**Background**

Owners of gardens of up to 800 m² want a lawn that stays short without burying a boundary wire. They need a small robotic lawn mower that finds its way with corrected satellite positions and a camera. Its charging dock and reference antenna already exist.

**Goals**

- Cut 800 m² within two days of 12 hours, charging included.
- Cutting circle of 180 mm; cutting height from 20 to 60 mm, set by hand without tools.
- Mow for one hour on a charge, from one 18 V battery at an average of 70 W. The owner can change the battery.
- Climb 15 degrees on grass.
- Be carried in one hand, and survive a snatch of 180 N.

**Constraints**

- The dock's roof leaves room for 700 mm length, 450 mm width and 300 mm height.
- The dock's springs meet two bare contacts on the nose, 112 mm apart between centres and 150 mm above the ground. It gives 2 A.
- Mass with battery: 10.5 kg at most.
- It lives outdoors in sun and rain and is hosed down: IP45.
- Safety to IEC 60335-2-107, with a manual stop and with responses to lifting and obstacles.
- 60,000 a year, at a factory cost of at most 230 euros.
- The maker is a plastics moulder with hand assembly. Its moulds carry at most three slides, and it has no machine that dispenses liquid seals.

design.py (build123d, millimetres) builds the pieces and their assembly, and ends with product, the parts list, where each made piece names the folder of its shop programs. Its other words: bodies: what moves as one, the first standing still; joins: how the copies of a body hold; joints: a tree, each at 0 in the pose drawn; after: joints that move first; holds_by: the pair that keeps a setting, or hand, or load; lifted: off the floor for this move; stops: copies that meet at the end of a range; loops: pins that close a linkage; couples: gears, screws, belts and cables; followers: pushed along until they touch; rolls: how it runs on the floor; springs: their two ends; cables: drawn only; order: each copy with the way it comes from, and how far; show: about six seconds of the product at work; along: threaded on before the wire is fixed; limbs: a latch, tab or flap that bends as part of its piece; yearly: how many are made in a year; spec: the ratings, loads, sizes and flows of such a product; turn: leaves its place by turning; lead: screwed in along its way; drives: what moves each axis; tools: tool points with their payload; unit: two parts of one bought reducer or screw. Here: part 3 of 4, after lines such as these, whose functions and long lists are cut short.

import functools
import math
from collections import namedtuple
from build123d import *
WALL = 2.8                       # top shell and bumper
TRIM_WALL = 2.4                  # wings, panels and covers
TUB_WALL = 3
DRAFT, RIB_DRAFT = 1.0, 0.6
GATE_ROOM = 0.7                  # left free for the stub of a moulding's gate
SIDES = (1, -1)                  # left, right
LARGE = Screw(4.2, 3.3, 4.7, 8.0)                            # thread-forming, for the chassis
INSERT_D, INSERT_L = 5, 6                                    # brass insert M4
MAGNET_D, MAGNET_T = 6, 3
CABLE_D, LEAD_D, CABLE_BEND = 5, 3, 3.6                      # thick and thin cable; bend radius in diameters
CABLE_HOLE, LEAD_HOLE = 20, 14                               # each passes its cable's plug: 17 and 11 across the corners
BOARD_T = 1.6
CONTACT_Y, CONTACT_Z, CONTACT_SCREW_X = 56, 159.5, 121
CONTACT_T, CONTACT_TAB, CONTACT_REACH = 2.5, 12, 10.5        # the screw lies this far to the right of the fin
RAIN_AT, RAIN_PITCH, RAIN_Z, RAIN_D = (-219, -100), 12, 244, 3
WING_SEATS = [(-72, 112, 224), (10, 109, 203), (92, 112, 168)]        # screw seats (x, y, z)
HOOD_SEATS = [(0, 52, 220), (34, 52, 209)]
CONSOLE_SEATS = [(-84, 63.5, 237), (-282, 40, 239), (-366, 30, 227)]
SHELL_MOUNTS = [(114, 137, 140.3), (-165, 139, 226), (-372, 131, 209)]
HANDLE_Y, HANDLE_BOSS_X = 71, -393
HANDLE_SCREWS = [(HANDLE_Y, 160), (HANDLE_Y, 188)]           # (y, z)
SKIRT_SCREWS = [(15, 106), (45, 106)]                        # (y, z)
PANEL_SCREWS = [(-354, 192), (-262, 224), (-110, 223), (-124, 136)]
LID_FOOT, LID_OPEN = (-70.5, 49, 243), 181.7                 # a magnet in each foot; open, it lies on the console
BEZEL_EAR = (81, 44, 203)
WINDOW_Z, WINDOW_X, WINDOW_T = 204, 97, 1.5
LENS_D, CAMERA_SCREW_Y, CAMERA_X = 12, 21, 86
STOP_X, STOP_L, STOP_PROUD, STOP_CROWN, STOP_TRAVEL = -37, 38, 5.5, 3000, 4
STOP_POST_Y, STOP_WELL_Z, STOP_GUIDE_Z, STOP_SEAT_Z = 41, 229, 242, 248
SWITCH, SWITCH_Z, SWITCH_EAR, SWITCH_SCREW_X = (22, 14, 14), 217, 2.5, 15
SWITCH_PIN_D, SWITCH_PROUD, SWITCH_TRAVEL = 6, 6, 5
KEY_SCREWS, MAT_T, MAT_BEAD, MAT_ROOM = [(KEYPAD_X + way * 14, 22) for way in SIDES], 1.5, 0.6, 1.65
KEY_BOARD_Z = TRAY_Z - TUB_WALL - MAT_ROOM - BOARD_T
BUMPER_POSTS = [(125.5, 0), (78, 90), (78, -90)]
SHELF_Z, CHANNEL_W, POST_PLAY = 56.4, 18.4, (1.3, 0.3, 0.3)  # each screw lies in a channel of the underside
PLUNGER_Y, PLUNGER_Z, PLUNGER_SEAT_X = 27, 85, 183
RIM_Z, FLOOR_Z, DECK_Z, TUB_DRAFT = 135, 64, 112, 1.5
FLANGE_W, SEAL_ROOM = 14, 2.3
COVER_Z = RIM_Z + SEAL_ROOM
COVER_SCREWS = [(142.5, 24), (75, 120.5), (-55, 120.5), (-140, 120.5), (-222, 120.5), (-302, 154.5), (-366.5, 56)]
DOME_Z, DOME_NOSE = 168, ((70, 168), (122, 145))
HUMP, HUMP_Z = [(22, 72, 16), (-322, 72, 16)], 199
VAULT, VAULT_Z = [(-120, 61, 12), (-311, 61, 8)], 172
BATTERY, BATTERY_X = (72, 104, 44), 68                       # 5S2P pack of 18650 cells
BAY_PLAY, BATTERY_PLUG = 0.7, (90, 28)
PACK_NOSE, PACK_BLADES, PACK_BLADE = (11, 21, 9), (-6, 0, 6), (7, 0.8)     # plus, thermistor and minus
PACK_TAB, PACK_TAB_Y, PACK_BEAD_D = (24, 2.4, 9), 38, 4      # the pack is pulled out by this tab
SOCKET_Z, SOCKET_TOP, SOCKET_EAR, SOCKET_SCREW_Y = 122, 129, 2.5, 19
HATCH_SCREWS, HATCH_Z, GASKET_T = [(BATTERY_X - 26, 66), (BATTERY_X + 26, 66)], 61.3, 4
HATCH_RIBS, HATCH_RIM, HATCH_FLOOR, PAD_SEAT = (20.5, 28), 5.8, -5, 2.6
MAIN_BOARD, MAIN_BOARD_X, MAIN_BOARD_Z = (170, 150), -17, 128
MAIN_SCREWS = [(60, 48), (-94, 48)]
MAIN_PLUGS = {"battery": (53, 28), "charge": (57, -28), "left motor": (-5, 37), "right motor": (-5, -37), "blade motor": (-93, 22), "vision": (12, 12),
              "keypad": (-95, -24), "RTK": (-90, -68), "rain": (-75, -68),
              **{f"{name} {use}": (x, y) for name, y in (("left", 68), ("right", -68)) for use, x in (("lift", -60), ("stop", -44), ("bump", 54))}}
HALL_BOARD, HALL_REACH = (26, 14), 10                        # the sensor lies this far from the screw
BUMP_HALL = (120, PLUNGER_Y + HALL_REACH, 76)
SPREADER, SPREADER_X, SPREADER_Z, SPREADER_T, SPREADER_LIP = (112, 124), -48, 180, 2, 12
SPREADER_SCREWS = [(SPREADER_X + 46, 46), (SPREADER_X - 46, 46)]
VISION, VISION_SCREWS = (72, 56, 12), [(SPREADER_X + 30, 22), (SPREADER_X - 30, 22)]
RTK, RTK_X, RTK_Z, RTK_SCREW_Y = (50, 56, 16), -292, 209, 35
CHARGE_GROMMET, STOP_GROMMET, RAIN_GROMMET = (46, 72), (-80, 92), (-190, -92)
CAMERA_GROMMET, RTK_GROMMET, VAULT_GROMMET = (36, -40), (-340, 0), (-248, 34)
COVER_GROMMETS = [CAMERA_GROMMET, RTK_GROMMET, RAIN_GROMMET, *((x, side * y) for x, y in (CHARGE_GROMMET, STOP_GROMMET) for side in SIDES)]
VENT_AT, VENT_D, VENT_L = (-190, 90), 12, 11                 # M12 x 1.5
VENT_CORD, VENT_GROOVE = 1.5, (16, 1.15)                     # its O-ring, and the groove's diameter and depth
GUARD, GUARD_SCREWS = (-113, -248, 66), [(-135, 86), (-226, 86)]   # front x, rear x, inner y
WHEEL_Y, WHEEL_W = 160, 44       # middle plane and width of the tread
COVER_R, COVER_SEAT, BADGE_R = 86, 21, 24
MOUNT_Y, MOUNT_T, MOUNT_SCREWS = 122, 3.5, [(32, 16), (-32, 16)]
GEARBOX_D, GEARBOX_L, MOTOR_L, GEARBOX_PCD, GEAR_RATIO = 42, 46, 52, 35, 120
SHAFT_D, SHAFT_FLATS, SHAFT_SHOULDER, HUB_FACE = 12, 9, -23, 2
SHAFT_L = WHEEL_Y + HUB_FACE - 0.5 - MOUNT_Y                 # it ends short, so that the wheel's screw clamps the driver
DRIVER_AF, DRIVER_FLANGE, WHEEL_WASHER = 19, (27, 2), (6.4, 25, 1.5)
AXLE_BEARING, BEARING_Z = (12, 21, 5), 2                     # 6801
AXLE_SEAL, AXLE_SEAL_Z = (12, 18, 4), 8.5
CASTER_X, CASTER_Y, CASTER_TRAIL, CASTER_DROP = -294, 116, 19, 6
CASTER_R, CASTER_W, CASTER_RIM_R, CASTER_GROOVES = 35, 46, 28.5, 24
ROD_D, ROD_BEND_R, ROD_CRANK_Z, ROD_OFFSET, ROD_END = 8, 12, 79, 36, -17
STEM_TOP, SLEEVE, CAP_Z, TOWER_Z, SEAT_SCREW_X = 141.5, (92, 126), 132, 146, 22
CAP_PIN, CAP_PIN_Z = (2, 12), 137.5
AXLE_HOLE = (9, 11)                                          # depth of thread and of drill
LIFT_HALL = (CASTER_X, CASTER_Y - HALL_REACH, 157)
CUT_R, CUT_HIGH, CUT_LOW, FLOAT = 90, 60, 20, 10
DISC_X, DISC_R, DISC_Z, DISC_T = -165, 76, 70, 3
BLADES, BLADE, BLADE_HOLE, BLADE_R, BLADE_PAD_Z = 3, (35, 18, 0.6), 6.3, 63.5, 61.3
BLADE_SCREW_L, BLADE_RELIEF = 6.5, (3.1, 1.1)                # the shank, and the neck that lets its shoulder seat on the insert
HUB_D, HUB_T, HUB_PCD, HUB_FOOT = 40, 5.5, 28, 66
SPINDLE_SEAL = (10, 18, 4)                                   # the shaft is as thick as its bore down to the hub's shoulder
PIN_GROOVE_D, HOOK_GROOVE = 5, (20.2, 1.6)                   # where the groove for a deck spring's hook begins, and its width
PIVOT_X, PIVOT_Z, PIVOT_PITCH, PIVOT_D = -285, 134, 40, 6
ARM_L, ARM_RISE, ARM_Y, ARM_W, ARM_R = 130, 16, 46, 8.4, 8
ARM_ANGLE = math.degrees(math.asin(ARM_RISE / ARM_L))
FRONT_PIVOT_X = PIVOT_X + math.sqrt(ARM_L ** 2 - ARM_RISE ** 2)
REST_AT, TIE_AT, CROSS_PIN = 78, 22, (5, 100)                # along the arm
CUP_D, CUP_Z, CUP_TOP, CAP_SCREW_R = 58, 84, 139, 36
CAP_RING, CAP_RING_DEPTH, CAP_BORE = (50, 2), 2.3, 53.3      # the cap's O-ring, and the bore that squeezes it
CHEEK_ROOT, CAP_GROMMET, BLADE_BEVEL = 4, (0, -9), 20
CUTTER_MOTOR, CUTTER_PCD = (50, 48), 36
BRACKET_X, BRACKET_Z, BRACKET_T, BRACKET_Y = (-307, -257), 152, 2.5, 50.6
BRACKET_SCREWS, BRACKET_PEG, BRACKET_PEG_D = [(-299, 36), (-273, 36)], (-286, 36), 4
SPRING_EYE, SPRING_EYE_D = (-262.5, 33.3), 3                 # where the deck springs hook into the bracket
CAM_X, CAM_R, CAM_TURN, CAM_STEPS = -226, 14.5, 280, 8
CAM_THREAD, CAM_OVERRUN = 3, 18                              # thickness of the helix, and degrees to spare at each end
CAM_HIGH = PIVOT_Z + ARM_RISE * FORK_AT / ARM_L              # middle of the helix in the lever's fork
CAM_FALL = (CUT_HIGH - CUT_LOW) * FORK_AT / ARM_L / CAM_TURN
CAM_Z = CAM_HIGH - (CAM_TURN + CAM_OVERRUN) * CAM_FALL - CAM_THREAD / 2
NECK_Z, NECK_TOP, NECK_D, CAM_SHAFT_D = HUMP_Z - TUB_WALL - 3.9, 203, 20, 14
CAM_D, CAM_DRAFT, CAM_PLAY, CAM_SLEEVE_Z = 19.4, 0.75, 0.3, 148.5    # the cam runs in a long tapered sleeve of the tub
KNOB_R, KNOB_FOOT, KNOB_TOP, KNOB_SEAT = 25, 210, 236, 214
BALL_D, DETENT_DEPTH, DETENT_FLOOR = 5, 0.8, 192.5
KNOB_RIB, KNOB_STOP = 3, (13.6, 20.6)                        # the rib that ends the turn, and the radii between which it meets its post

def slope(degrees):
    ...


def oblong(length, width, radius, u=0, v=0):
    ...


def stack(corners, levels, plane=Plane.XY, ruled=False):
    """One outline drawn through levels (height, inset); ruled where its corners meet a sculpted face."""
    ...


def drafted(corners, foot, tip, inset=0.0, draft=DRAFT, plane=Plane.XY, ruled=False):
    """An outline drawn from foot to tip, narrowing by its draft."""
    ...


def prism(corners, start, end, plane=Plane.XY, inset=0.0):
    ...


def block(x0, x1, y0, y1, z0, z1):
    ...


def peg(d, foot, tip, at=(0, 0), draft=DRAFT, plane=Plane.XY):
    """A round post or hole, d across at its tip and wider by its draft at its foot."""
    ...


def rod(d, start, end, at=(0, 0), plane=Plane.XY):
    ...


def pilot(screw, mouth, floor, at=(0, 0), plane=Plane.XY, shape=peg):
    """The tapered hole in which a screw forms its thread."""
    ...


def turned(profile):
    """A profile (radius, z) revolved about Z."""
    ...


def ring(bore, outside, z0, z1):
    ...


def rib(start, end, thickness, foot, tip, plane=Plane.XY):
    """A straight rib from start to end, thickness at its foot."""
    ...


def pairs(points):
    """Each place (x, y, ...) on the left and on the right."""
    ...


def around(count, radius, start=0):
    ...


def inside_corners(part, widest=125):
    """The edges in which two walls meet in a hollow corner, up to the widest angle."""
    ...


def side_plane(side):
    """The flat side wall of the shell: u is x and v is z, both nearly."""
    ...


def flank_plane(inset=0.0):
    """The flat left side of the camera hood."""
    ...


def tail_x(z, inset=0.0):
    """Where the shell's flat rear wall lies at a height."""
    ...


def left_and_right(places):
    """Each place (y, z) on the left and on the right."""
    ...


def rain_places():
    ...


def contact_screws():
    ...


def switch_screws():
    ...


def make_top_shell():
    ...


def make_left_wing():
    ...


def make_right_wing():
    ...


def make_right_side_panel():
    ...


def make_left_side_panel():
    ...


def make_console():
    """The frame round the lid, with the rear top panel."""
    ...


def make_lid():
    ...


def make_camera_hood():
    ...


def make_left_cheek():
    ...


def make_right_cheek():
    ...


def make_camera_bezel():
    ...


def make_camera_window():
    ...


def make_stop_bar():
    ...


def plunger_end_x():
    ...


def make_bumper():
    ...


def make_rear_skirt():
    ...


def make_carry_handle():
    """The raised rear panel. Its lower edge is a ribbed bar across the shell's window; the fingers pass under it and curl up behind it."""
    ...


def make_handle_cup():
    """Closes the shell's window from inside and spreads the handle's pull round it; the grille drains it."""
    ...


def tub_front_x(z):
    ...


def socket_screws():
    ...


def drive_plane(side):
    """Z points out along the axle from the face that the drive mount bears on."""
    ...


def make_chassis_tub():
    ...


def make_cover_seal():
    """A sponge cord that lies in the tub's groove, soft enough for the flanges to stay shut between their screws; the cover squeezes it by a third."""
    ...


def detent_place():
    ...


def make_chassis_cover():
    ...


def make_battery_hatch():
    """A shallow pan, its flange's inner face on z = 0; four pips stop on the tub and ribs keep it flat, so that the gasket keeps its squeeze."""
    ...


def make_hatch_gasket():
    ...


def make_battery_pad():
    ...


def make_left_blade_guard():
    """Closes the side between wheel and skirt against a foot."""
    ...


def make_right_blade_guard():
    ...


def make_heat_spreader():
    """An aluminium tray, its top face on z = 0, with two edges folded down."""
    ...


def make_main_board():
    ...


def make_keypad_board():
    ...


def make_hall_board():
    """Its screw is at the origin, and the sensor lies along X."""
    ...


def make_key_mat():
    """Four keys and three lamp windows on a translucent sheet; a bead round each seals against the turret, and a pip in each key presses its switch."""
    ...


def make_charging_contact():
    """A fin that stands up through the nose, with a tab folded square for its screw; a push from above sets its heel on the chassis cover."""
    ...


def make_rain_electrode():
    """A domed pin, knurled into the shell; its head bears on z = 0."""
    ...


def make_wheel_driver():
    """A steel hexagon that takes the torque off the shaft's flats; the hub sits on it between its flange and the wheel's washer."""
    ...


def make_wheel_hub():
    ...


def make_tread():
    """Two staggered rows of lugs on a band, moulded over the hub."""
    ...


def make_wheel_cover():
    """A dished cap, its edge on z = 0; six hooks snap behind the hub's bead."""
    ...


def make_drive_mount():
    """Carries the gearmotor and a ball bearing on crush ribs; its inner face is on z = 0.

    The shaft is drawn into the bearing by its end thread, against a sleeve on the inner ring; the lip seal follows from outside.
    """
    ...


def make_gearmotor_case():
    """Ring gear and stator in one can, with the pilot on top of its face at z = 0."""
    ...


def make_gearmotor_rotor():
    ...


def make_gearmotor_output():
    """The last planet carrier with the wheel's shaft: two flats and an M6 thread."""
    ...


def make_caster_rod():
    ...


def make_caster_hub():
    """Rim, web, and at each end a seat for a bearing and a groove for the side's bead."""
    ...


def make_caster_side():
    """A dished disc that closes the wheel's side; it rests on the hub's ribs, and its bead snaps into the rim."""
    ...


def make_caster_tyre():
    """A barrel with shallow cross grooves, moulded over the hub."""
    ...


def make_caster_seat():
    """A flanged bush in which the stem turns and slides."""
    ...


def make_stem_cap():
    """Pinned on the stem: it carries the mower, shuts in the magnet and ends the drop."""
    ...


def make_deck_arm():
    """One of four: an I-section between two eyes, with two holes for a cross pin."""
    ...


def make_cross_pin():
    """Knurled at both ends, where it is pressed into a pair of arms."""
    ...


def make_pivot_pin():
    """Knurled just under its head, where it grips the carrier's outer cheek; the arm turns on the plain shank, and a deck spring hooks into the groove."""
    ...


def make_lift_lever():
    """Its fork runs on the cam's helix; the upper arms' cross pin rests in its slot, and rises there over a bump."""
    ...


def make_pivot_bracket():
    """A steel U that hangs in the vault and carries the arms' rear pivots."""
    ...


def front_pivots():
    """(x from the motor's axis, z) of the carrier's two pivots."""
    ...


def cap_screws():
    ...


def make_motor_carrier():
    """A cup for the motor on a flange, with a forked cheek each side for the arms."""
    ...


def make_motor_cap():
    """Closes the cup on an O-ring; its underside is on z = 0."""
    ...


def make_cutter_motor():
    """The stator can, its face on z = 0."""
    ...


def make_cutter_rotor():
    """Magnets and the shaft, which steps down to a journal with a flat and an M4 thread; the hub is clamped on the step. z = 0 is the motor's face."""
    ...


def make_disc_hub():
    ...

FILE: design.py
def make_cutting_disc():
    """A shallow cone with a stiffening rim and a boss for each blade's insert, which lies flush with the boss's foot."""
    top, low = DISC_Z + DISC_T, BLADE_PAD_Z + 1.7
    with BuildPart() as disc:
        add(turned([(8.2, DISC_Z), (24, DISC_Z), (56, low), (DISC_R - 2.6, low), (DISC_R - 2.4, low - 1), (DISC_R, low - 1), (DISC_R - 0.2, low + 5.5, 1), (DISC_R - 2.4, low + 5.5, 0.6),
                    (DISC_R - 2.7, low + DISC_T), (56.3, low + DISC_T), (24.3, top), (8.1, top)]))
        add([peg(10.4, low + 1, BLADE_PAD_Z, at) + peg(10.4, low + 1, low + 6.5, at) for at in around(BLADES, BLADE_R)])
        add([*(rod(INSERT_D, BLADE_PAD_Z, low + 7, at) for at in around(BLADES, BLADE_R)), *(rod(4.5, DISC_Z - 1, top + 1, at) for at in around(BLADES, HUB_PCD / 2, 60))], mode=Mode.SUBTRACT)
    return disc.part


def blade_reach():
    """From the blade's hole to its tip."""
    return math.sqrt(CUT_R ** 2 - (BLADE[1] / 2) ** 2) - BLADE_R


def make_blade():
    """A razor blade, ground along both long edges; its hole is at the origin."""
    length, width, thickness = BLADE
    run = thickness / slope(BLADE_BEVEL)
    with BuildPart() as blade:
        with BuildSketch(Plane.YZ.offset(blade_reach() - length)):
            Polygon((-width / 2, 0), (width / 2, 0), (width / 2 - run, thickness), (run - width / 2, thickness), align=None)
        extrude(amount=length)
        Hole(BLADE_HOLE / 2)
    return blade.part


def make_blade_screw():
    """M4 with a shoulder on which the blade swings; the shoulder seats on the insert, on z = 0."""
    shoulder, (neck_d, neck_l) = BLADE_PAD_Z - CUT_HIGH, BLADE_RELIEF
    with BuildPart() as screw:
        add(turned([(0, -BLADE_SCREW_L), (1.6, -BLADE_SCREW_L), (2, 0.5 - BLADE_SCREW_L), (2, -neck_l), (neck_d / 2, -neck_l), (neck_d / 2, 0), (3, 0), (3, shoulder), (4.8, shoulder), (4.8, shoulder + 2.6, 1.6), (0, shoulder + 2.6)]))
        with BuildSketch(Plane.XY.offset(shoulder + 2.6)):
            RegularPolygon(3 / 2, 6, major_radius=False)
        extrude(amount=-2, mode=Mode.SUBTRACT)
    return screw.part


def helical(inner, outer, low, high, spare=0):
    """A band along the cam's helix, from low to high about its middle; the fork holds it on the right."""
    first, sweep_angle = CAM_OVERRUN + spare, CAM_TURN + 2 * (CAM_OVERRUN + spare)
    sections = []
    for turn in (first - k * sweep_angle / 20 for k in range(21)):
        z = CAM_HIGH + turn * CAM_FALL
        sections.append(Wire.make_polygon([Vector(r, 0, z + h).rotate(Axis.Z, turn - 90) for r, h in ((inner, low), (outer, low), (outer, high), (inner, high))]))
    return Solid.make_loft(sections)


def knob_drive(play, foot, tip):
    """The double flat that joins knob and cam."""
    return drafted(oblong(10 + 2 * play, 8 + 2 * play, 3), foot, tip, 0, RIB_DRAFT)


def under_helix(grow=0.0):
    """What the hollow shaft lacks under its helical foot."""
    last = Vector(1, 0, 0).rotate(Axis.Z, CAM_OVERRUN - 90)
    top = CAM_HIGH + CAM_OVERRUN * CAM_FALL - CAM_THREAD / 2 - 0.4
    end = prism([(-1, top, 0), (0.4, top, 0), (2.4, 90, 0), (-1, 90, 0)], 4, CAM_R + 2 + 10 * grow, Plane((0, 0, 0), Vector(0, 0, 1).cross(last), last), -grow)
    return [helical(4, CAM_R + 1 + 10 * grow, -45, grow - CAM_THREAD / 2, 1 + grow), end]


def make_height_cam():
    """A hollow shaft whose foot is one turn of a coarse thread."""
    collar, r = NECK_Z - TUB_WALL - 0.2, CAM_SHAFT_D / 2
    foot = CAM_D / 2 + (collar - CAM_Z) * slope(CAM_DRAFT)
    with BuildPart() as cam:
        add(turned([(7.6, CAM_Z - 0.5), (foot, CAM_Z - 0.5), (CAM_D / 2, collar), (r + 0.15, collar), (r, NECK_TOP + 0.2), (0, NECK_TOP + 0.2),
                    (0, NECK_TOP - 3), (4.1, NECK_TOP - 3), (4.3, collar - 3), (6.7, collar - 3)]))
        add([helical(9, CAM_R, -CAM_THREAD / 2 - 1, CAM_THREAD / 2), knob_drive(0, NECK_TOP, KNOB_SEAT)])
        for cut in under_helix():
            add(cut, mode=Mode.SUBTRACT)
        add(pilot(LARGE, KNOB_SEAT, NECK_TOP - 4), mode=Mode.SUBTRACT)
    return cam.part


def make_height_knob():
    """A dial with a notch in its rim and a tick on top for each 5 mm, and a rib inside that ends its turn both ways."""
    r, top, foot = KNOB_R, KNOB_TOP, NECK_TOP + 0.2
    step = CAM_TURN / CAM_STEPS
    with BuildPart() as knob:
        add(turned([(0, foot), (8, foot), (8.3, top - 2.5), (r - 3.3, top - 2.5), (r - 2.8, KNOB_FOOT), (r, KNOB_FOOT), (r - 0.5, top, 2), (5.8, top), (5.4, KNOB_SEAT + 3), (0, KNOB_SEAT + 3)]))
        add(rib((7, 0), (r - 2, 0), KNOB_RIB, top - 1, KNOB_FOOT + 1).rotate(Axis.Z, -CAM_TURN / 2))
        fillet(inside_corners(knob.part).filter_by(lambda edge: not edge.is_closed), 1)
        add([rib((way * 6.4, 0), (way * (r - 6), 0), 2.6, top - 1, top + 8) for way in SIDES])
        add([knob_drive(0.05, foot, KNOB_SEAT), rod(LARGE.clear, foot, top - 5)], mode=Mode.SUBTRACT)
        add(drafted(oblong(9.6, 3, 1), KNOB_SEAT - 1, KNOB_SEAT + GATE_ROOM), mode=Mode.SUBTRACT)      # clears the cam's gate, either way round
        with PolarLocations(0, CAM_STEPS + 1, 0, -CAM_TURN - step):
            add([rod(BALL_D + 0.2, r - 4, r + 1, (0, KNOB_FOOT + DETENT_DEPTH - BALL_D / 2 - 0.1), Plane.YZ), block(r - 5.5, r - 2.5, -0.5, 0.5, top - 0.4, top + 1)], mode=Mode.SUBTRACT)
    return knob.part


# ================================================================ bought parts and springs
def make_pan_screw(d, length, head_d, head_h, tip=0.0):
    """A pan, button or cap screw; tip is the length of a thread-forming point."""
    point = [(0, -length), (0.1 * d, -length), (d / 2, tip - length)] if tip else [(0, -length), (0.39 * d, -length), (d / 2, 0.12 * d - length)]
    with BuildPart() as screw:
        add(turned([*point, (d / 2, 0), (head_d / 2, 0), (head_d / 2, head_h, head_h * 0.45), (0, head_h)]))
        with BuildSketch(Plane.XY.offset(head_h)):
            Rectangle(0.9 * d, 0.22 * d)
            Rectangle(0.22 * d, 0.9 * d)
        extrude(amount=-head_h / 2, mode=Mode.SUBTRACT)
    return screw.part


def make_ring(bore, outside, height):
    """A washer, a spacer, a bearing ring, a lip seal or a coil spring, standing on z = 0."""
    with BuildPart() as part:
        with BuildSketch():
            Circle(outside / 2)
            Circle(bore / 2, mode=Mode.SUBTRACT)
        extrude(amount=height)
    return part.part


def make_insert():
    with BuildPart() as insert:
        add(ring(4, INSERT_D, -INSERT_L, 0))
    return insert.part


def make_pin(d, length):
    with BuildPart() as pin:
        Cylinder(d / 2, length, align=(Align.CENTER, Align.CENTER, Align.MIN))
        chamfer(pin.edges().filter_by(GeomType.CIRCLE), min(0.5, length / 15))
    return pin.part


def make_headed_pin(length, head_d, head_h, groove, groove_w):
    """A pivot pin whose head bears on z = 0, with a groove for an E-clip or a spring's hook."""
    with BuildPart() as pin:
        add(turned([(0, -length), (PIVOT_D / 2 - 0.6, -length), (PIVOT_D / 2, 0.6 - length), (PIVOT_D / 2, 0), (head_d / 2, 0), (head_d / 2, head_h, head_h * 0.6), (0, head_h)]))
        add(ring(PIN_GROOVE_D, head_d, -groove - groove_w, -groove), mode=Mode.SUBTRACT)
    return pin.part


def make_e_clip():
    with BuildPart() as clip:
        with BuildSketch():
            Circle(11 / 2)
            Circle(5 / 2, mode=Mode.SUBTRACT)
            Rectangle(6, 4.1, align=(Align.MIN, Align.CENTER), mode=Mode.SUBTRACT)
        extrude(amount=0.7)
    return clip.part


def make_o_ring(bore, cord):
    with BuildPart() as o_ring:
        Torus((bore + cord) / 2, cord / 2)
    return o_ring.part


def make_ball():
    with BuildPart() as ball:
        Sphere(BALL_D / 2)
    return ball.part


def make_grommet(cable_d, hole_d):
    """A split grommet for a wall from z = -3 to 0. It is wrapped round the cable once the plug is through; its hole squeezes it shut, so that it seals and grips."""
    r, bore = hole_d / 2 + 0.15, cable_d / 2 - 0.15
    with BuildPart() as grommet:
        add(turned([(bore, -4.5), (r + 0.2, -4.5), (r + 0.7, -3), (r, -3), (r, 0), (r + 2, 0), (r + 2, 1.6, 0.8), (bore, 1.6)]))
    return grommet.part


def make_vent():
    """A membrane under a cap, which passes air and the sounder's tone but no water; its sealing face is on z = 0."""
    with BuildPart() as vent:
        with BuildSketch():
            RegularPolygon(19 / 2, 6, major_radius=False)
        extrude(amount=4)
        add(turned([(3.5, -VENT_L), (VENT_D / 2 - 0.8, -VENT_L), (VENT_D / 2, 0.8 - VENT_L), (VENT_D / 2, 4), (8, 4), (8, 8, 2), (0, 8), (0, 0), (3.5, 0)]))
        add(ring(VENT_D, VENT_GROOVE[0], 0, VENT_GROOVE[1]), mode=Mode.SUBTRACT)
    return vent.part


def make_vent_nut():
    with BuildPart() as nut:
        with BuildSketch():
            RegularPolygon(18 / 2, 6, major_radius=False)
            Circle(VENT_D / 2, mode=Mode.SUBTRACT)
        extrude(amount=6)
    return nut.part


def make_stop_switch():
    """A sealed case with two ears; their upper face is on z = 0."""
    length, width, height = SWITCH
    with BuildPart() as switch:
        with BuildSketch():
            RectangleRounded(2 * SWITCH_SCREW_X + 8, width, 3)
        extrude(amount=-SWITCH_EAR)
        add(prism(oblong(length, width, 2), -SWITCH_EAR, -height))
        with Locations([(way * SWITCH_SCREW_X, 0) for way in SIDES]):
            Hole(3.2 / 2)
        Hole(SWITCH_PIN_D / 2 + 0.05, SWITCH_PROUD + SWITCH_TRAVEL)
    return switch.part


def pack_blades(foot, top):
    """The three contacts between the pack's nose and its socket."""
    length, thickness = PACK_BLADE
    return [prism(oblong(length, thickness, 0, 0, y), foot, top) for y in PACK_BLADES]


def make_battery_socket():
    """Its funnel finds the pack's nose as the pack is pushed up its bay; the pack's top face is on z = 0."""
    length, width, height = PACK_NOSE
    mouth, ear = TUB_WALL + 0.2, SOCKET_Z - DECK_Z
    with BuildPart() as socket:
        add([prism(oblong(length + 7, width + 7, 3), mouth, SOCKET_TOP - DECK_Z), prism(oblong(10, 2 * SOCKET_SCREW_Y + 8, 3), ear, ear + SOCKET_EAR)])
        add(stack(oblong(length, width, 2), [(mouth, -2), (mouth + 2.5, -0.3), (height + 0.3, -0.3)]), mode=Mode.SUBTRACT)
        add(pack_blades(height - 5, height + 1))
        with Locations([(0, side * SOCKET_SCREW_Y) for side in SIDES]):
            Hole(3.2 / 2)
    return socket.part


def make_battery_pack():
    """Its top face is on z = 0; the nose with its three sprung slots stands off centre, so that it goes in one way only."""
    length, width, height = BATTERY
    with BuildPart() as pack:
        with BuildSketch():
            RectangleRounded(length, width, 6)
        extrude(amount=-height)
        chamfer(pack.edges().group_by(Axis.Z)[0] + pack.edges().group_by(Axis.Z)[-1], 1)
        *nose, top = PACK_NOSE
        with Locations((BATTERY_PLUG[0] - BATTERY_X, BATTERY_PLUG[1])):
            add(stack(oblong(*nose, 2), [(0, 0), (top - 1, 0), (top, 1)]))
            add(pack_blades(top - 6, top), mode=Mode.SUBTRACT)
        tab_w, tab_t, tab_h = PACK_TAB
        with BuildSketch(Plane.YZ):
            with Locations((PACK_TAB_Y, PACK_BEAD_D / 2 - height - tab_h)):
                Circle(PACK_BEAD_D / 2)
                Rectangle(tab_t, tab_h, align=(Align.CENTER, Align.MIN))
        extrude(amount=tab_w / 2, both=True)
    return pack.part


def make_vision_module():
    """The face of its thermal plate is on z = 0."""
    length, width, height = VISION
    with BuildPart() as module:
        with BuildSketch():
            RectangleRounded(length, width, 3)
        extrude(amount=-height)
        add([rod(3, 0, -8, (x - SPREADER_X, y)) for x, y in pairs(VISION_SCREWS)], mode=Mode.SUBTRACT)
    return module.part


def make_rtk_module():
    """Receiver and radio on a ground plane, under a ceramic patch."""
    length, width, height = RTK
    with BuildPart() as module:
        with BuildSketch():
            RectangleRounded(length, 2 * RTK_SCREW_Y + 10, 4)
            with Locations([(0, side * RTK_SCREW_Y) for side in SIDES]):
                Circle(3.2 / 2, mode=Mode.SUBTRACT)
        extrude(amount=BOARD_T)
        add([prism(oblong(length - 6, width - 6, 3), 0, -6), prism(oblong(38, 38, 5), BOARD_T, height - 10), prism(oblong(28, 28, 4), height - 10, height - 6)])
    return module.part

def make_camera():
    """A board with its lens along Z; the board's front is on z = 0."""
    reach = WINDOW_X - 0.2 - CAMERA_X
    with BuildPart() as camera:
        with BuildSketch():
            RectangleRounded(2 * CAMERA_SCREW_Y + 9, 22, 2)
            with Locations([(side * CAMERA_SCREW_Y, 0) for side in SIDES]):
                Circle(3.2 / 2, mode=Mode.SUBTRACT)
        extrude(amount=-BOARD_T)
        add([prism(oblong(18, 18, 2), 0, 5), prism(oblong(24, 16, 1), -BOARD_T, -6),
             turned([(0, 5), (LENS_D / 2, 5), (LENS_D / 2, reach), (4.6, reach), (3.6, reach - 1.6), (1.6, reach - 0.6, 4), (0, reach - 0.6)])])
    return camera.part


# ================================================================ where the pieces lie
UP, DOWN, FORWARD, BACK, LEFT, RIGHT = (0, 0, 1), (0, 0, -1), (1, 0, 0), (-1, 0, 0), (0, 1, 0), (0, -1, 0)


def at(x, y, z, way=UP):
    """A place whose Z points along way."""
    way = Vector(way)
    return Location(Plane((x, y, z), (1, 0, 0) if abs(way.normalized().X) < 1e-9 else way.cross(Vector(0, 0, -1)), way))


def drive(side, z=0.0, x=0.0, y=0.0):
    return Location(drive_plane(side)) * Pos(x, y, z)


def wheel(side, z=0.0):
    return drive(side, WHEEL_Y - MOUNT_Y + z)


def caster(side, z=0.0):
    return Pos(CASTER_X, side * CASTER_Y, z)


def caster_axle(side, y=0.0, way=LEFT):
    return at(CASTER_X - CASTER_TRAIL, side * CASTER_Y + y, CASTER_R, way)


def arm(level, y, along=0.0):
    """A place on the upper (0) or lower (1) arms; Z points to the right."""
    return Location(Plane.XZ) * Pos(PIVOT_X, PIVOT_Z - level * PIVOT_PITCH, -y) * Rot(0, 0, ARM_ANGLE) * Pos(along, 0)


def spindle(z, x=0.0, y=0.0, way=UP):
    return at(DISC_X + x, y, z, way)


def cheek_face_y(z):
    return ARM_Y + ARM_W / 2 + 0.3 + CHEEK_ROOT - (z - 5 - CUP_Z - 1) * slope(0.55)


def mirror_place(place):
    plane = Plane(place)
    flip = lambda v: Vector(v.X, -v.Y, v.Z)
    return Location(Plane(flip(plane.origin), flip(plane.x_dir), flip(plane.z_dir)))


def deck_spring_ends(side):
    """Across the parallelogram: from the bracket's eye to the carrier's lower pin."""
    x, y = SPRING_EYE
    return Vector(x, side * y, BRACKET_Z - BRACKET_T), Vector(FRONT_PIVOT_X, side * y, PIVOT_Z + ARM_RISE - PIVOT_PITCH)


# Springs as (wire, outside, fitted length, free length, coils).
BUMPER_SPRING = (1.1, 14, round(PLUNGER_SEAT_X - tub_front_x(PLUNGER_Z + 7), 1), 60, 13)
STOP_SPRING = (0.8, 12, STOP_SEAT_Z - STOP_WELL_Z, 29, 5)
CASTER_SPRING = (0.8, 16, TOWER_Z - CAP_Z - 2.5, 26, 4)
DECK_SPRING = (0.7, 8, round(math.dist(*deck_spring_ends(1)), 1), 98, 120)       # with 1.3 N wound in, the two bear 2 to 2.6 N of the deck's 7
DETENT_SPRING = (0.6, 4.8, round(KNOB_FOOT + DETENT_DEPTH - BALL_D - DETENT_FLOOR + 0.9, 1), 18, 10)
BALL_Z = KNOB_FOOT + DETENT_DEPTH - BALL_D / 2
CLEVIS_GROOVE = 2 * (BRACKET_Y + BRACKET_T) + 0.3


def coil(wire, outside, fitted, *_):
    return make_ring(outside - 2 * wire, outside, fitted)


if __name__ == "__main__":
    small_screw, large_screw = make_pan_screw(2.9, 9.5, 5.5, 2.4, 2.3), make_pan_screw(4.2, 13, 8, 3.5, 3.4)
    m3_screw, m4_screw, m4_long, m6_screw = make_pan_screw(3, 8, 5.6, 2.4), make_pan_screw(4, 8, 7.6, 2.2), make_pan_screw(4, 10, 7.6, 2.2), make_pan_screw(6, 12, 10.5, 3.3)
    wide_washer, m5_washer, m6_washer, stop_washer = make_ring(4.3, 12, 1), make_ring(5.3, 15, 1.2), make_ring(*WHEEL_WASHER), make_ring(3.2, 9, 0.8)
    m3_sealing, m4_sealing = make_ring(3.2, 7, 0.5), make_ring(4.3, 9, 0.8)
    insert, magnet, grommet, lead_grommet = make_insert(), make_pin(MAGNET_D, MAGNET_T), make_grommet(CABLE_D, CABLE_HOLE), make_grommet(LEAD_D, LEAD_HOLE)
    hub, driver, tread, wheel_cover, mount = make_wheel_hub(), make_wheel_driver(), make_tread(), make_wheel_cover(), make_drive_mount()
    case, rotor, output = make_gearmotor_case(), make_gearmotor_rotor(), make_gearmotor_output()
    axle_inner, axle_outer, axle_seal, drive_o_ring = make_ring(12, 14.9, 5), make_ring(14.9, 21, 5), make_ring(*AXLE_SEAL), make_o_ring(42, 2.5)
    caster_rod, caster_hub, caster_side, tyre, seat, stem_cap = make_caster_rod(), make_caster_hub(), make_caster_side(), make_caster_tyre(), make_caster_seat(), make_stem_cap()
    caster_inner, caster_outer, spacer, collar, cap_pin = make_ring(8, 12.5, 7), make_ring(12.5, 22, 7), make_ring(8.1, 12, 20), make_ring(8.1, 12, 8), make_ring(1.2, *CAP_PIN)
    deck_arm, cross_pin, clevis_pin, pivot_pin, e_clip = make_deck_arm(), make_cross_pin(), make_headed_pin(110, 10, 2, CLEVIS_GROOVE, 0.75), make_pivot_pin(), make_e_clip()
    blade, blade_screw, hall_board, contact, electrode = make_blade(), make_blade_screw(), make_hall_board(), make_charging_contact(), make_rain_electrode()
    stop_switch, stop_plunger = make_stop_switch(), make_pin(SWITCH_PIN_D, 2 * SWITCH_PROUD)
    bumper_spring, stop_spring, caster_spring, deck_spring = (coil(*sizes) for sizes in (BUMPER_SPRING, STOP_SPRING, CASTER_SPRING, DECK_SPRING))
    bearing_ys, motor_z, disc_top = (ROD_END, -ROD_END - 7), CUP_Z + TUB_WALL, DISC_Z + DISC_T
    blade_turns = [spindle(0) * Rot(0, 0, k * 360 / BLADES) * Pos(BLADE_R, 0) for k in range(BLADES)]
    assembly = Compound(children=[
        Location() * make_chassis_tub(),  # Chassis tub-1
        Pos(0, 0, RIM_Z + SEAL_ROOM / 2) * make_cover_seal(),  # Cover seal-1
        Location() * make_chassis_cover(),  # Chassis cover-1
        *[at(x, y, COVER_Z + TUB_WALL) * large_screw for x, y in pairs(COVER_SCREWS)],  # Cover screw
        *[at(x, y, DOME_Z) * lead_grommet for x, y in COVER_GROMMETS],  # Cover grommet
        at(*VENT_AT, DOME_Z) * make_vent(),  # Vent-1
        at(*VENT_AT, DOME_Z + VENT_GROOVE[1] / 2) * make_o_ring(VENT_D, VENT_CORD),  # Vent O-ring-1
        at(*VENT_AT, DOME_Z - TUB_WALL, DOWN) * make_vent_nut(),  # Vent nut-1
        at(*VAULT_GROMMET, VAULT_Z + TUB_WALL) * grommet,  # Vault grommet-1
        at(CAM_X, 0, (NECK_Z + HUMP_Z - TUB_WALL) / 2) * make_o_ring(NECK_D, 3),  # Neck O-ring-1
        Location() * make_left_blade_guard(),  # Left blade guard-1
        Location() * make_right_blade_guard(),  # Right blade guard-1
        *[at(x, y, DECK_Z - TUB_WALL, DOWN) * large_screw for x, y in pairs(GUARD_SCREWS)],  # Guard screw
        at(BATTERY_X, 0, DECK_Z) * make_battery_pack(),  # Battery pack-1
        at(*BATTERY_PLUG, DECK_Z) * make_battery_socket(),  # Battery socket-1
        *[at(x, y, SOCKET_Z + SOCKET_EAR) * small_screw for x, y in socket_screws()],  # Socket screw
        at(BATTERY_X, 0, HATCH_Z + PAD_SEAT) * make_battery_pad(),  # Battery pad-1
        at(BATTERY_X, 0, HATCH_Z) * make_hatch_gasket(),  # Hatch gasket-1
        at(BATTERY_X, 0, HATCH_Z) * make_battery_hatch(),  # Battery hatch-1
        *[at(x, y, FLOOR_Z, DOWN) * insert for x, y in pairs(HATCH_SCREWS)],  # Hatch insert
        *[at(x, y, HATCH_Z - TUB_WALL, DOWN) * m4_long for x, y in pairs(HATCH_SCREWS)],  # Hatch screw
        at(MAIN_BOARD_X, 0, MAIN_BOARD_Z) * make_main_board(),  # Main board-1
        *[at(x, y, MAIN_BOARD_Z + BOARD_T) * small_screw for x, y in pairs(MAIN_SCREWS)],  # Main board screw
        *[Location((x, y, z), (0, 0, turn * math.copysign(90, y))) * hall_board for turn, place in ((-1, BUMP_HALL), (1, LIFT_HALL)) for x, y, z in pairs([place])],  # Hall board
        *[at(x, y, z + BOARD_T) * small_screw for x, y, z in pairs([BUMP_HALL, LIFT_HALL])],  # Hall board screw
        at(SPREADER_X, 0, SPREADER_Z) * make_heat_spreader(),  # Heat spreader-1
        *[at(x, y, SPREADER_Z - SPREADER_T, DOWN) * small_screw for x, y in pairs(SPREADER_SCREWS)],  # Spreader screw
        at(SPREADER_X, 0, SPREADER_Z - SPREADER_T) * make_vision_module(),  # Vision module-1
        *[at(x, y, SPREADER_Z) * m3_screw for x, y in pairs(VISION_SCREWS)],  # Vision screw
        at(RTK_X, 0, RTK_Z) * make_rtk_module(),  # RTK module-1
        *[at(RTK_X, side * RTK_SCREW_Y, RTK_Z + BOARD_T) * small_screw for side in SIDES],  # RTK screw
        at(0, 0, KEY_BOARD_Z + BOARD_T) * make_key_mat(),  # Key mat-1
        at(0, 0, KEY_BOARD_Z) * make_keypad_board(),  # Keypad board-1
        *[at(x, y, KEY_BOARD_Z, DOWN) * small_screw for x, y in pairs(KEY_SCREWS)],  # Keypad screw

        Location() * make_top_shell(),  # Top shell-1
        *[at(x, y, z - TUB_WALL, DOWN) * large_screw for x, y, z in pairs(SHELL_MOUNTS)],  # Shell screw
        Location() * make_left_wing(),  # Left wing-1
        Location() * make_right_wing(),  # Right wing-1
        *[at(x, y, z - WALL, DOWN) * small_screw for x, y, z in pairs(WING_SEATS)],  # Wing screw
        Location(side_plane(1)) * make_left_side_panel(),  # Left side panel-1
        Location(side_plane(-1)) * make_right_side_panel(),  # Right side panel-1
        *[Location(side_plane(side)) * at(u, v, side * WALL, (0, 0, side)) * small_screw for side in SIDES for u, v in PANEL_SCREWS],  # Panel screw
        Location() * make_rear_skirt(),  # Rear skirt-1
        *[at(tail_x(z - 2, WALL), y, z, FORWARD) * small_screw for y, z in left_and_right(SKIRT_SCREWS)],  # Skirt screw
        Location() * make_carry_handle(),  # Carry handle-1
        Location() * make_handle_cup(),  # Handle cup-1
        *[at(HANDLE_BOSS_X + TRIM_WALL, y, z, FORWARD) * large_screw for y, z in left_and_right(HANDLE_SCREWS)],  # Handle screw
        Location() * make_console(),  # Console-1
        *[at(x, y, z - WALL, DOWN) * small_screw for x, y, z in pairs(CONSOLE_SEATS)],  # Console screw
        Location() * make_lid(),  # Lid-1
        *[at(x, y, z + 0.5) * magnet for x, y, z in pairs([LID_FOOT])],  # Lid magnet
        *[at(x, y, z - 0.5, DOWN) * magnet for x, y, z in pairs([LID_FOOT])],  # Catch magnet
        Location() * make_stop_bar(),  # Stop bar-1
        *[at(STOP_X, side * STOP_POST_Y, STOP_WELL_Z) * stop_spring for side in SIDES],  # Stop spring
        *[at(STOP_X, side * STOP_POST_Y, STOP_WELL_Z - WALL, DOWN) * stop_washer for side in SIDES],  # Stop washer
        *[at(STOP_X, side * STOP_POST_Y, STOP_WELL_Z - WALL - 0.8, DOWN) * small_screw for side in SIDES],  # Stop screw
        *[at(STOP_X, side * STOP_POST_Y, SWITCH_Z) * stop_switch for side in SIDES],  # Stop switch
        *[at(STOP_X, side * STOP_POST_Y, SWITCH_Z - SWITCH_PROUD) * stop_plunger for side in SIDES],  # Stop plunger
        *[at(x, y, SWITCH_Z - SWITCH_EAR, DOWN) * small_screw for x, y in switch_screws()],  # Switch screw
        Location() * make_camera_hood(),  # Camera hood-1
        *[at(x, y, z - WALL, DOWN) * small_screw for x, y, z in pairs(HOOD_SEATS)],  # Hood screw
        Location(flank_plane()) * make_left_cheek(),  # Left cheek-1
        mirror_place(Location(flank_plane())) * make_right_cheek(),  # Right cheek-1
        Location() * make_camera_bezel(),  # Camera bezel-1
        *[at(x, y, z, DOWN) * small_screw for x, y, z in pairs([BEZEL_EAR])],  # Bezel screw
        at(WINDOW_X, 0, WINDOW_Z, FORWARD) * make_camera_window(),  # Camera window-1
        at(CAMERA_X, 0, WINDOW_Z, FORWARD) * make_camera(),  # Camera-1
        *[at(CAMERA_X - BOARD_T, side * CAMERA_SCREW_Y, WINDOW_Z, BACK) * small_screw for side in SIDES],  # Camera screw
        *[at(0, side * CONTACT_Y + CONTACT_T / 2, 0, RIGHT) * contact for side in SIDES],  # Charging contact
        *[at(x, y, CONTACT_Z - CONTACT_T, DOWN) * small_screw for x, y in contact_screws()],  # Contact screw
        *[at(x, y, RAIN_Z) * electrode for x, y in rain_places()],  # Rain electrode

        Location() * make_bumper(),  # Bumper-1
        *[at(plunger_end_x(), side * PLUNGER_Y, PLUNGER_Z, FORWARD) * magnet for side in SIDES],  # Bumper magnet
        *[at(PLUNGER_SEAT_X, side * PLUNGER_Y, PLUNGER_Z, BACK) * bumper_spring for side in SIDES],  # Bumper spring
        *[at(x, y, SHELF_Z - 0.3, DOWN) * m5_washer for x, y in BUMPER_POSTS],  # Bumper washer
        *[at(x, y, SHELF_Z - 1.5, DOWN) * large_screw for x, y in BUMPER_POSTS],  # Bumper screw

        *[drive(side) * mount for side in SIDES],  # Drive mount
        *[drive(side, MOUNT_T, *place) * large_screw for side in SIDES for place in pairs(MOUNT_SCREWS)],  # Mount screw
        *[drive(side, -0.95) * drive_o_ring for side in SIDES],  # Drive O-ring
        *[drive(side) * case for side in SIDES],  # Gearmotor case
        *[drive(side) * rotor for side in SIDES],  # Gearmotor rotor
        *[drive(side) * output for side in SIDES],  # Gearmotor output
        *[drive(side, MOUNT_T, *place) * m3_sealing for side in SIDES for place in around(4, GEARBOX_PCD / 2, 45)],  # Gearbox washer
        *[drive(side, MOUNT_T + 0.5, *place) * m3_screw for side in SIDES for place in around(4, GEARBOX_PCD / 2, 45)],  # Gearbox screw
        *[drive(side, BEARING_Z) * axle_outer for side in SIDES],  # Axle bearing outer ring
        *[drive(side, BEARING_Z) * axle_inner for side in SIDES],  # Axle bearing inner ring
        *[drive(side, AXLE_SEAL_Z) * axle_seal for side in SIDES],  # Axle seal
        *[wheel(side) * hub for side in SIDES],  # Wheel hub
        *[wheel(side) * driver for side in SIDES],  # Wheel driver
        *[wheel(side) * tread for side in SIDES],  # Tread
        *[wheel(side, HUB_FACE) * m6_washer for side in SIDES],  # Wheel washer
        *[wheel(side, HUB_FACE + WHEEL_WASHER[2]) * m6_screw for side in SIDES],  # Wheel screw
        *[wheel(side, COVER_SEAT) * wheel_cover for side in SIDES],  # Wheel cover

        *[caster(side) * seat for side in SIDES],  # Caster seat
        *[at(CASTER_X + way * SEAT_SCREW_X, side * CASTER_Y, DECK_Z - 3, DOWN) * large_screw for side in SIDES for way in SIDES],  # Seat screw
        *[caster(side) * caster_rod for side in SIDES],  # Caster rod
        *[caster(side) * stem_cap for side in SIDES],  # Stem cap
        *[at(CASTER_X - CAP_PIN[1] / 2, side * CASTER_Y, CAP_PIN_Z, FORWARD) * cap_pin for side in SIDES],  # Cap pin
        *[caster(side, STEM_TOP) * magnet for side in SIDES],  # Lift magnet
        *[caster(side, CAP_Z + 2.5) * caster_spring for side in SIDES],  # Caster spring
        *[caster_axle(side) * caster_hub for side in SIDES],  # Caster hub
        *[caster_axle(side) * tyre for side in SIDES],  # Caster tyre
        *[caster_axle(side, way=way) * caster_side for side in SIDES for way in (RIGHT, LEFT)],  # Caster side
        *[caster_axle(side, y) * caster_outer for side in SIDES for y in bearing_ys],  # Caster bearing outer ring
        *[caster_axle(side, y) * caster_inner for side in SIDES for y in bearing_ys],  # Caster bearing inner ring
        *[caster_axle(side, ROD_END + 7) * spacer for side in SIDES],  # Axle spacer
        *[caster_axle(side, -ROD_END) * collar for side in SIDES],  # Axle collar
        *[caster_axle(side, ROD_END, RIGHT) * wide_washer for side in SIDES],  # Axle washer
        *[caster_axle(side, ROD_END - 1, RIGHT) * m4_screw for side in SIDES],  # Axle screw

        Location() * make_pivot_bracket(),  # Pivot bracket-1
        *[at(x, y, BRACKET_Z - BRACKET_T, DOWN) * large_screw for x, y in pairs(BRACKET_SCREWS)],  # Bracket screw
        *[arm(level, -BRACKET_Y - BRACKET_T) * clevis_pin for level in (0, 1)],  # Clevis pin
        *[at(PIVOT_X, CLEVIS_GROOVE - BRACKET_Y - BRACKET_T + 0.02, PIVOT_Z - level * PIVOT_PITCH, LEFT) * Rot(0, 0, 180) * e_clip for level in (0, 1)],  # E-clip
        *[arm(level, side * ARM_Y) * deck_arm for level in (0, 1) for side in SIDES],  # Deck arm
        *[arm(level, CROSS_PIN[1] / 2, along) * cross_pin for level, along in ((0, REST_AT), (1, TIE_AT))],  # Cross pin
        arm(0, 0) * make_lift_lever(),  # Lift lever-1
        spindle(0) * make_motor_carrier(),  # Motor carrier-1
        *[spindle(z, x, side * cheek_face_y(z), (0, side, 0)) * pivot_pin for x, z in front_pivots() for side in SIDES],  # Pivot pin
        *[at(*eye, pin - eye) * deck_spring for eye, pin in map(deck_spring_ends, SIDES)],  # Deck spring
        spindle(motor_z) * make_cutter_motor(),  # Cutter motor-1
        spindle(motor_z) * make_cutter_rotor(),  # Cutter rotor-1
        *[spindle(CUP_Z, x, y, DOWN) * m4_sealing for x, y in around(4, CUTTER_PCD / 2, 45)],  # Motor washer
        *[spindle(CUP_Z - 0.8, x, y, DOWN) * m4_screw for x, y in around(4, CUTTER_PCD / 2, 45)],  # Motor screw
        spindle(CUP_Z - 2) * make_ring(*SPINDLE_SEAL),  # Spindle seal-1
        spindle(CUP_TOP) * make_motor_cap(),  # Motor cap-1
        spindle(CUP_TOP - CAP_RING_DEPTH) * make_o_ring(*CAP_RING),  # Cap O-ring-1
        spindle(CUP_TOP + TUB_WALL, *CAP_GROMMET) * grommet,  # Cap grommet-1
        *[spindle(CUP_TOP + TUB_WALL, x, y) * large_screw for x, y in cap_screws()],  # Cap screw
        spindle(0) * make_disc_hub(),  # Disc hub-1
        spindle(HUB_FOOT, way=DOWN) * wide_washer,  # Hub washer-1
        spindle(HUB_FOOT - 1, way=DOWN) * m4_screw,  # Hub screw-1
        spindle(0) * make_cutting_disc(),  # Cutting disc-1
        *[spindle(DISC_Z, x, y, DOWN) * m4_screw for x, y in around(BLADES, HUB_PCD / 2, 60)],  # Disc screw
        *[place * at(0, 0, BLADE_PAD_Z, DOWN) * insert for place in blade_turns],  # Blade insert
        *[place * Pos(0, 0, CUT_HIGH) * blade for place in blade_turns],  # Blade
        *[place * at(0, 0, BLADE_PAD_Z, DOWN) * blade_screw for place in blade_turns],  # Blade screw
        at(CAM_X, 0, 0) * make_height_cam(),  # Height cam-1
        at(CAM_X, 0, 0) * make_height_knob(),  # Height knob-1
        at(CAM_X, 0, KNOB_SEAT + 3) * large_screw,  # Knob screw-1
        at(*detent_place(), DETENT_FLOOR) * coil(*DETENT_SPRING),  # Detent spring-1
        at(*detent_place(), BALL_Z) * make_ball(),  # Detent ball-1
    ])


# ================================================================ the product
DARK, BLACK, SILVER, GREY, LIGHT = "#38393c plastic", "#1c1c1e plastic", "#bfc4ca paint", "#aab1bb plastic", "#dadbdc plastic"
GEARMOTOR = "brushless planetary gearbox motor 18 V 20 W, 42 mm, 120:1, with Hall sensors"
CUTTER = "brushless motor 18 V 50 W, 3000 rpm, with Hall sensors and two sealed bearings"
STOP_SWITCH = "sealed plunger switch IP67 with plug, two normally closed contacts with positive opening, 1 mm pre-travel, 5 mm travel, 2 N, 30 V 0.1 A"


def made(name, material, finish, **more):
    return {name: {"folder": name.lower().replace(" ", "_"), "material": material, "finish": finish, **more}}


def bought(what, *names, **more):
    return {name: {"bought": what, **more} for name in names}


def tapped(d, pitch, start, end, places=((0, 0),), male=False):
    return [{"male": male, "d": d, "pitch": pitch, "from": [x, y, start], "to": [x, y, end]} for x, y in places]


def copies(name, last, first=1):
    return [f"{name}-{k}" for k in range(first, last + 1)]


def of_side(name, k, each=1):
    """The copies of a piece on the left (k = 1) or on the right (k = 2)."""
    return copies(name, k * each, (k - 1) * each + 1)


def put(what, way=None, travel=20):
    what = [what] if isinstance(what, str) else what
    return {"put": what, "from": list(way), "travel": travel} if way else {"put": what}


def group(name, *steps):
    return {"group": name, "steps": list(steps)}


def side_of(k):
    return ("left", 1, LEFT, RIGHT) if k == 1 else ("right", -1, RIGHT, LEFT)


def drive_steps(k):
    name, _, out, inward = side_of(k)
    return [group(f"{name} drive",
                  put(f"Drive mount-{k}"), put([f"Axle bearing outer ring-{k}", f"Axle bearing inner ring-{k}"], inward),
                  put([f"Gearmotor case-{k}", f"Gearmotor rotor-{k}", f"Gearmotor output-{k}"], inward, 50), put(of_side("Gearbox washer", k, 4), out), put(of_side("Gearbox screw", k, 4), out),
                  put(f"Axle seal-{k}", out, 40), put(f"Drive O-ring-{k}", inward, 105)),
            put(f"@{name} drive", out, 130), put(of_side("Mount screw", k, 4), out)]


def wheel_steps(k):
    name, _, out, inward = side_of(k)
    return [group(f"{name} wheel", put(f"Wheel hub-{k}"), put(f"Tread-{k}", out, 50), put(f"Wheel driver-{k}", inward, 30)), put(f"@{name} wheel", out, 70),
            put(f"Wheel washer-{k}", out, 40), put(f"Wheel screw-{k}", out, 45), put(f"Wheel cover-{k}", out)]


def caster_steps(k):
    name = side_of(k)[0]
    bearing = lambda n: [f"Caster bearing outer ring-{n}", f"Caster bearing inner ring-{n}"]
    return [group(f"{name} caster wheel", put(f"Caster hub-{k}"), put(f"Caster tyre-{k}", LEFT, 50), put(bearing(2 * k - 1), RIGHT), put(f"Axle spacer-{k}", LEFT, 40), put(bearing(2 * k), LEFT),
                  put(f"Caster side-{2 * k - 1}", RIGHT), put(f"Caster side-{2 * k}", LEFT)),
            group(f"{name} caster", put(f"Caster rod-{k}"), put(f"Caster seat-{k}", UP, 55), put(f"Lift magnet-{k}", UP), put(f"Stem cap-{k}", UP), put(f"Cap pin-{k}", FORWARD), put(f"Caster spring-{k}", UP)),
            put(f"@{name} caster", DOWN, 60), put(of_side("Seat screw", k, 2), DOWN),
            put(f"Axle collar-{k}", RIGHT, 45), put(f"@{name} caster wheel", RIGHT, 45), put(f"Axle washer-{k}", RIGHT, 8), put(f"Axle screw-{k}", RIGHT, 14)]


def cable(d, finish, *corners, carried=0):
    """A cable through corners, bent at each; the first `carried` of its points ride on the motor carrier."""
    points = [Vector(corner) for corner in corners]
    ways = [(b - a).normalized() for a, b in zip(points, points[1:])]
    through = [(points[0], ways[0])]
    for corner, before, after in zip(points[1:], ways, ways[1:]):
        reach = CABLE_BEND * d * slope(before.get_angle(after) / 2)
        through += [(corner - before * reach, before), (corner + after * reach, after)]
    through.append((points[-1], ways[-1]))
    return {"d": d, "finish": finish, "through": [["carrier" if k < carried else "chassis", *([round(v, 3) for v in vector] for vector in point)] for k, point in enumerate(through)]}


def into_plug(name, z, aside=0.0):
    """The last two corners of a cable, which comes down from z into a plug of the main board."""
    x, y = MAIN_PLUGS[name]
    return (x, y + aside, z), (x, y + aside, MAIN_BOARD_Z + BOARD_T + 1)


def side_cables(k):
    name, side, *_ = side_of(k)
    slot_x, charge_x, charge_y = MAIN_PLUGS["left motor"][0], CHARGE_GROMMET[0], side * CHARGE_GROMMET[1]
    (bump_x, bump_y, bump_z), (lift_x, lift_y, lift_z), rain = BUMP_HALL, LIFT_HALL, rain_places()[k - 1]
    (tab_x, tab_y), tab_z = contact_screws()[k - 1], CONTACT_Z - CONTACT_T / 2
    mouth, rise, switch_z = HALL_BOARD[0] / 2 - 1, BOARD_T + 2, SWITCH_Z - SWITCH[2] / 2
    stop_x, stop_y = STOP_GROMMET[0], side * STOP_GROMMET[1]
    return [
        cable(4, "black rubber", (slot_x, side * (MOUNT_Y - GEARBOX_L - MOTOR_L), 96), (slot_x, side * 7, 96), (slot_x, side * 7, 158), *into_plug(f"{name} motor", 158)),
        cable(LEAD_D, "red rubber" if k == 1 else "black rubber", (tab_x - CONTACT_TAB / 2, tab_y, tab_z), (tab_x - 16, tab_y, tab_z), (90, side * 82, 166), (66, side * 98, 177),
              (-50, side * 104, 186), (-50, side * 78, 186), (charge_x, charge_y, 181), (charge_x, charge_y, 146), *([(charge_x, 0, 146)] if k == 1 else []), *into_plug("charge", 146, side * LEAD_D / 2)),
        cable(2, "grey rubber", (bump_x, side * (bump_y + mouth), bump_z + rise), (bump_x, side * 62, bump_z + rise), (bump_x, side * 62, 128), (80, side * 60, 141), *into_plug(f"{name} bump", 141)),
        cable(2, "grey rubber", (lift_x, side * (lift_y - mouth), lift_z + rise), (lift_x, side * 74, lift_z + rise), (-100, side * 74, lift_z + rise), *into_plug(f"{name} lift", lift_z + rise)),
        cable(LEAD_D, "yellow rubber", (STOP_X, side * (STOP_POST_Y + SWITCH[1] / 2), switch_z), (STOP_X, side * 82, switch_z), (-150, side * 82, 206), (-150, side * 108, 196),
              (stop_x, stop_y, 190), (stop_x, stop_y, 150), *into_plug(f"{name} stop", 150)),
        cable(1.2, "blue rubber", (*rain, RAIN_Z - 12), (*rain, RAIN_Z - 16), (RAIN_AT[0] + side * 0.6, RAIN_AT[1], RAIN_FORK_Z + 4), (RAIN_AT[0] + side * 0.6, RAIN_AT[1], RAIN_FORK_Z)),
    ]


VISION_PORT = (SPREADER_X + VISION[0] / 2, SPREADER_Z - SPREADER_T - 7)          # (x, z)
RAIN_FORK_Z = 216                # where the rain lead's two cores leave their sheath
CAP_LEAD, CUTTER_TOP = (DISC_X + CAP_GROMMET[0], CAP_GROMMET[1]), CUP_Z + TUB_WALL + CUTTER_MOTOR[1]
BLADE_PLACES = [(DISC_X + x, y) for x, y in around(BLADES, BLADE_R)]

product = {
    "name": "Robot lawn mower",
    "yearly": 60000,
    "pieces": {
        **made("Top shell", "ASA", DARK), **made("Console", "ASA", DARK), **made("Camera hood", "ASA", DARK), **made("Carry handle", "ASA", DARK), **made("Handle cup", "ASA", BLACK),
        **made("Left wing", "ASA", SILVER), **made("Right wing", "ASA", SILVER), **made("Left cheek", "ASA", "#e4e6e8 paint"), **made("Right cheek", "ASA", "#e4e6e8 paint"),
        **made("Left side panel", "ASA", GREY), **made("Right side panel", "ASA", GREY), **made("Wheel cover", "ASA", GREY),
        **made("Bumper", "ASA", LIGHT), **made("Rear skirt", "ASA", LIGHT), **made("Stop bar", "ASA", "#e22b2b plastic"),
        **made("Lid", "PC", "#4b5056 plastic"), **made("Camera bezel", "ASA", BLACK), **made("Camera window", "PC", "#23272d clear"), **made("Key mat", "silicone", "#8a8f96 rubber"),
        **made("Chassis tub", "PP", BLACK), **made("Chassis cover", "PP", BLACK), **made("Battery hatch", "PA6-GF30", BLACK),
        **made("Left blade guard", "PP", DARK), **made("Right blade guard", "PP", DARK),
        **made("Hatch gasket", "foam", "black rubber"), **made("Battery pad", "foam", "#55585c rubber"),         # both closed-cell EPDM
        **made("Wheel hub", "PP", BLACK), **made("Wheel driver", "cold-heading steel C10C", "zinc steel"), **made("Tread", "TPE", "black rubber"), **made("Drive mount", "PA6-GF30", BLACK),
        **made("Caster hub", "PP", BLACK), **made("Caster side", "PP", BLACK), **made("Caster tyre", "TPE", "black rubber"), **made("Caster seat", "acetal (POM)", BLACK), **made("Stem cap", "acetal (POM)", "white plastic"),
        **made("Caster rod", "stainless steel 304", "stainless steel", threads=[{"male": False, "d": 4, "pitch": 0.7, "from": [-CASTER_TRAIL, ROD_END, CASTER_R], "to": [-CASTER_TRAIL, ROD_END + AXLE_HOLE[0], CASTER_R]}]),
        **made("Deck arm", "PA6-GF30", "#6f747a plastic"), **made("Motor carrier", "PA6-GF30", BLACK), **made("Motor cap", "PA6-GF30", BLACK),
        **made("Cutting disc", "PA6-GF30", BLACK),
        **made("Lift lever", "PA6-GF30", "#6f747a plastic"), **made("Height cam", "acetal (POM)", "white plastic"), **made("Height knob", "ASA", "#8a8f96 plastic"),
        **made("Pivot bracket", "galvanised steel DX51D", "zinc steel"), **made("Heat spreader", "aluminium 5052-H32", "aluminium"),
        **made("Disc hub", "aluminium A380", "aluminium", threads=tapped(4, 0.7, DISC_Z + DISC_T, DISC_Z + DISC_T + HUB_T, around(BLADES, HUB_PCD / 2, 60))),
        **made("Blade", "stainless steel 420", "stainless steel"), **made("Blade screw", "stainless steel 304", "stainless steel", threads=tapped(4, 0.7, -BLADE_SCREW_L, -BLADE_RELIEF[1], male=True)),
        **made("Cross pin", "stainless steel 304", "stainless steel"), **made("Pivot pin", "stainless steel 304", "stainless steel"),

        **made("Charging contact", "brass C260", "nickel"), **made("Rain electrode", "stainless steel 304", "stainless steel"),
        **made("Main board", "FR4", "green"), **made("Keypad board", "FR4", "green"), **made("Hall board", "FR4", "green"),
        **{name: piece for spring in ("Bumper", "Stop", "Caster", "Deck", "Detent") for name, piece in made(f"{spring} spring", "stainless steel 304", "stainless steel").items()},
        **bought(GEARMOTOR, "Gearmotor case", finish="steel", material="steel", grams=430, threads=tapped(3, 0.5, 0, -8, around(4, GEARBOX_PCD / 2, 45))),
        **bought(GEARMOTOR, "Gearmotor rotor", finish="blackened steel", material="steel", grams=85),
        **bought(GEARMOTOR, "Gearmotor output", finish="steel", material="steel", grams=90, threads=tapped(6, 1, SHAFT_L, SHAFT_L - 14)),
        **bought(CUTTER, "Cutter motor", finish="aluminium", material="steel", grams=260, threads=tapped(4, 0.7, 0, 8, around(4, CUTTER_PCD / 2, 45))),
        **bought(CUTTER, "Cutter rotor", finish="steel", material="steel", grams=110, threads=tapped(4, 0.7, HUB_FOOT + 0.5 - CUP_Z - TUB_WALL, HUB_FOOT + 9.5 - CUP_Z - TUB_WALL)),
        **bought("lithium-ion battery pack 18 V (20 V max) 6 Ah with protection board and thermistor", "Battery pack", finish="#2b3a55 plastic", material="ABS", grams=630),
        **bought("blind-mate battery socket with three blades, 15 A, on a lead", "Battery socket", finish=BLACK, material="PA6", grams=7),
        **bought(STOP_SWITCH, "Stop switch", finish=BLACK, material="PA6", grams=7), **bought(STOP_SWITCH, "Stop plunger", finish="white plastic", material="acetal (POM)", grams=0.5),
        **bought("screw-in pressure vent M12x1.5 with ePTFE membrane, IP67", "Vent", finish="#8a8f96 plastic", material="PA6", grams=2.5, threads=tapped(VENT_D, 1.5, 0, -VENT_L, male=True)),
        **bought("ISO4035 M12x1.5", "Vent nut", finish="stainless steel"),
        **bought("vision computer module 5 TOPS with Wi-Fi and Bluetooth, 5 V 5 W", "Vision module", finish="aluminium", material="aluminium", grams=75,
                 threads=tapped(3, 0.5, 0, -8, [(x - SPREADER_X, y) for x, y in pairs(VISION_SCREWS)])),
        **bought("sealed RTK receiver module with patch antenna and LoRa radio, 5 V 1 W", "RTK module", finish="#c9b79a plastic", material="ceramic", grams=70),
        **bought("sealed wide-angle camera module 5 V 0.5 W", "Camera", finish="#2a3038 plastic", material="PC", grams=14),
        **bought("BEARING 6801", "Axle bearing outer ring", "Axle bearing inner ring"),
        **bought("sealed ball bearing 608-2RS 8x22x7", "Caster bearing outer ring", finish="steel", material="steel", grams=8),
        **bought("sealed ball bearing 608-2RS 8x22x7", "Caster bearing inner ring", finish="steel", material="steel", grams=4),
        **bought("lip seal 12x18x4", "Axle seal", finish="black rubber", material="rubber NBR", grams=2), **bought("lip seal 10x18x4", "Spindle seal", finish="black rubber", material="rubber NBR", grams=1),
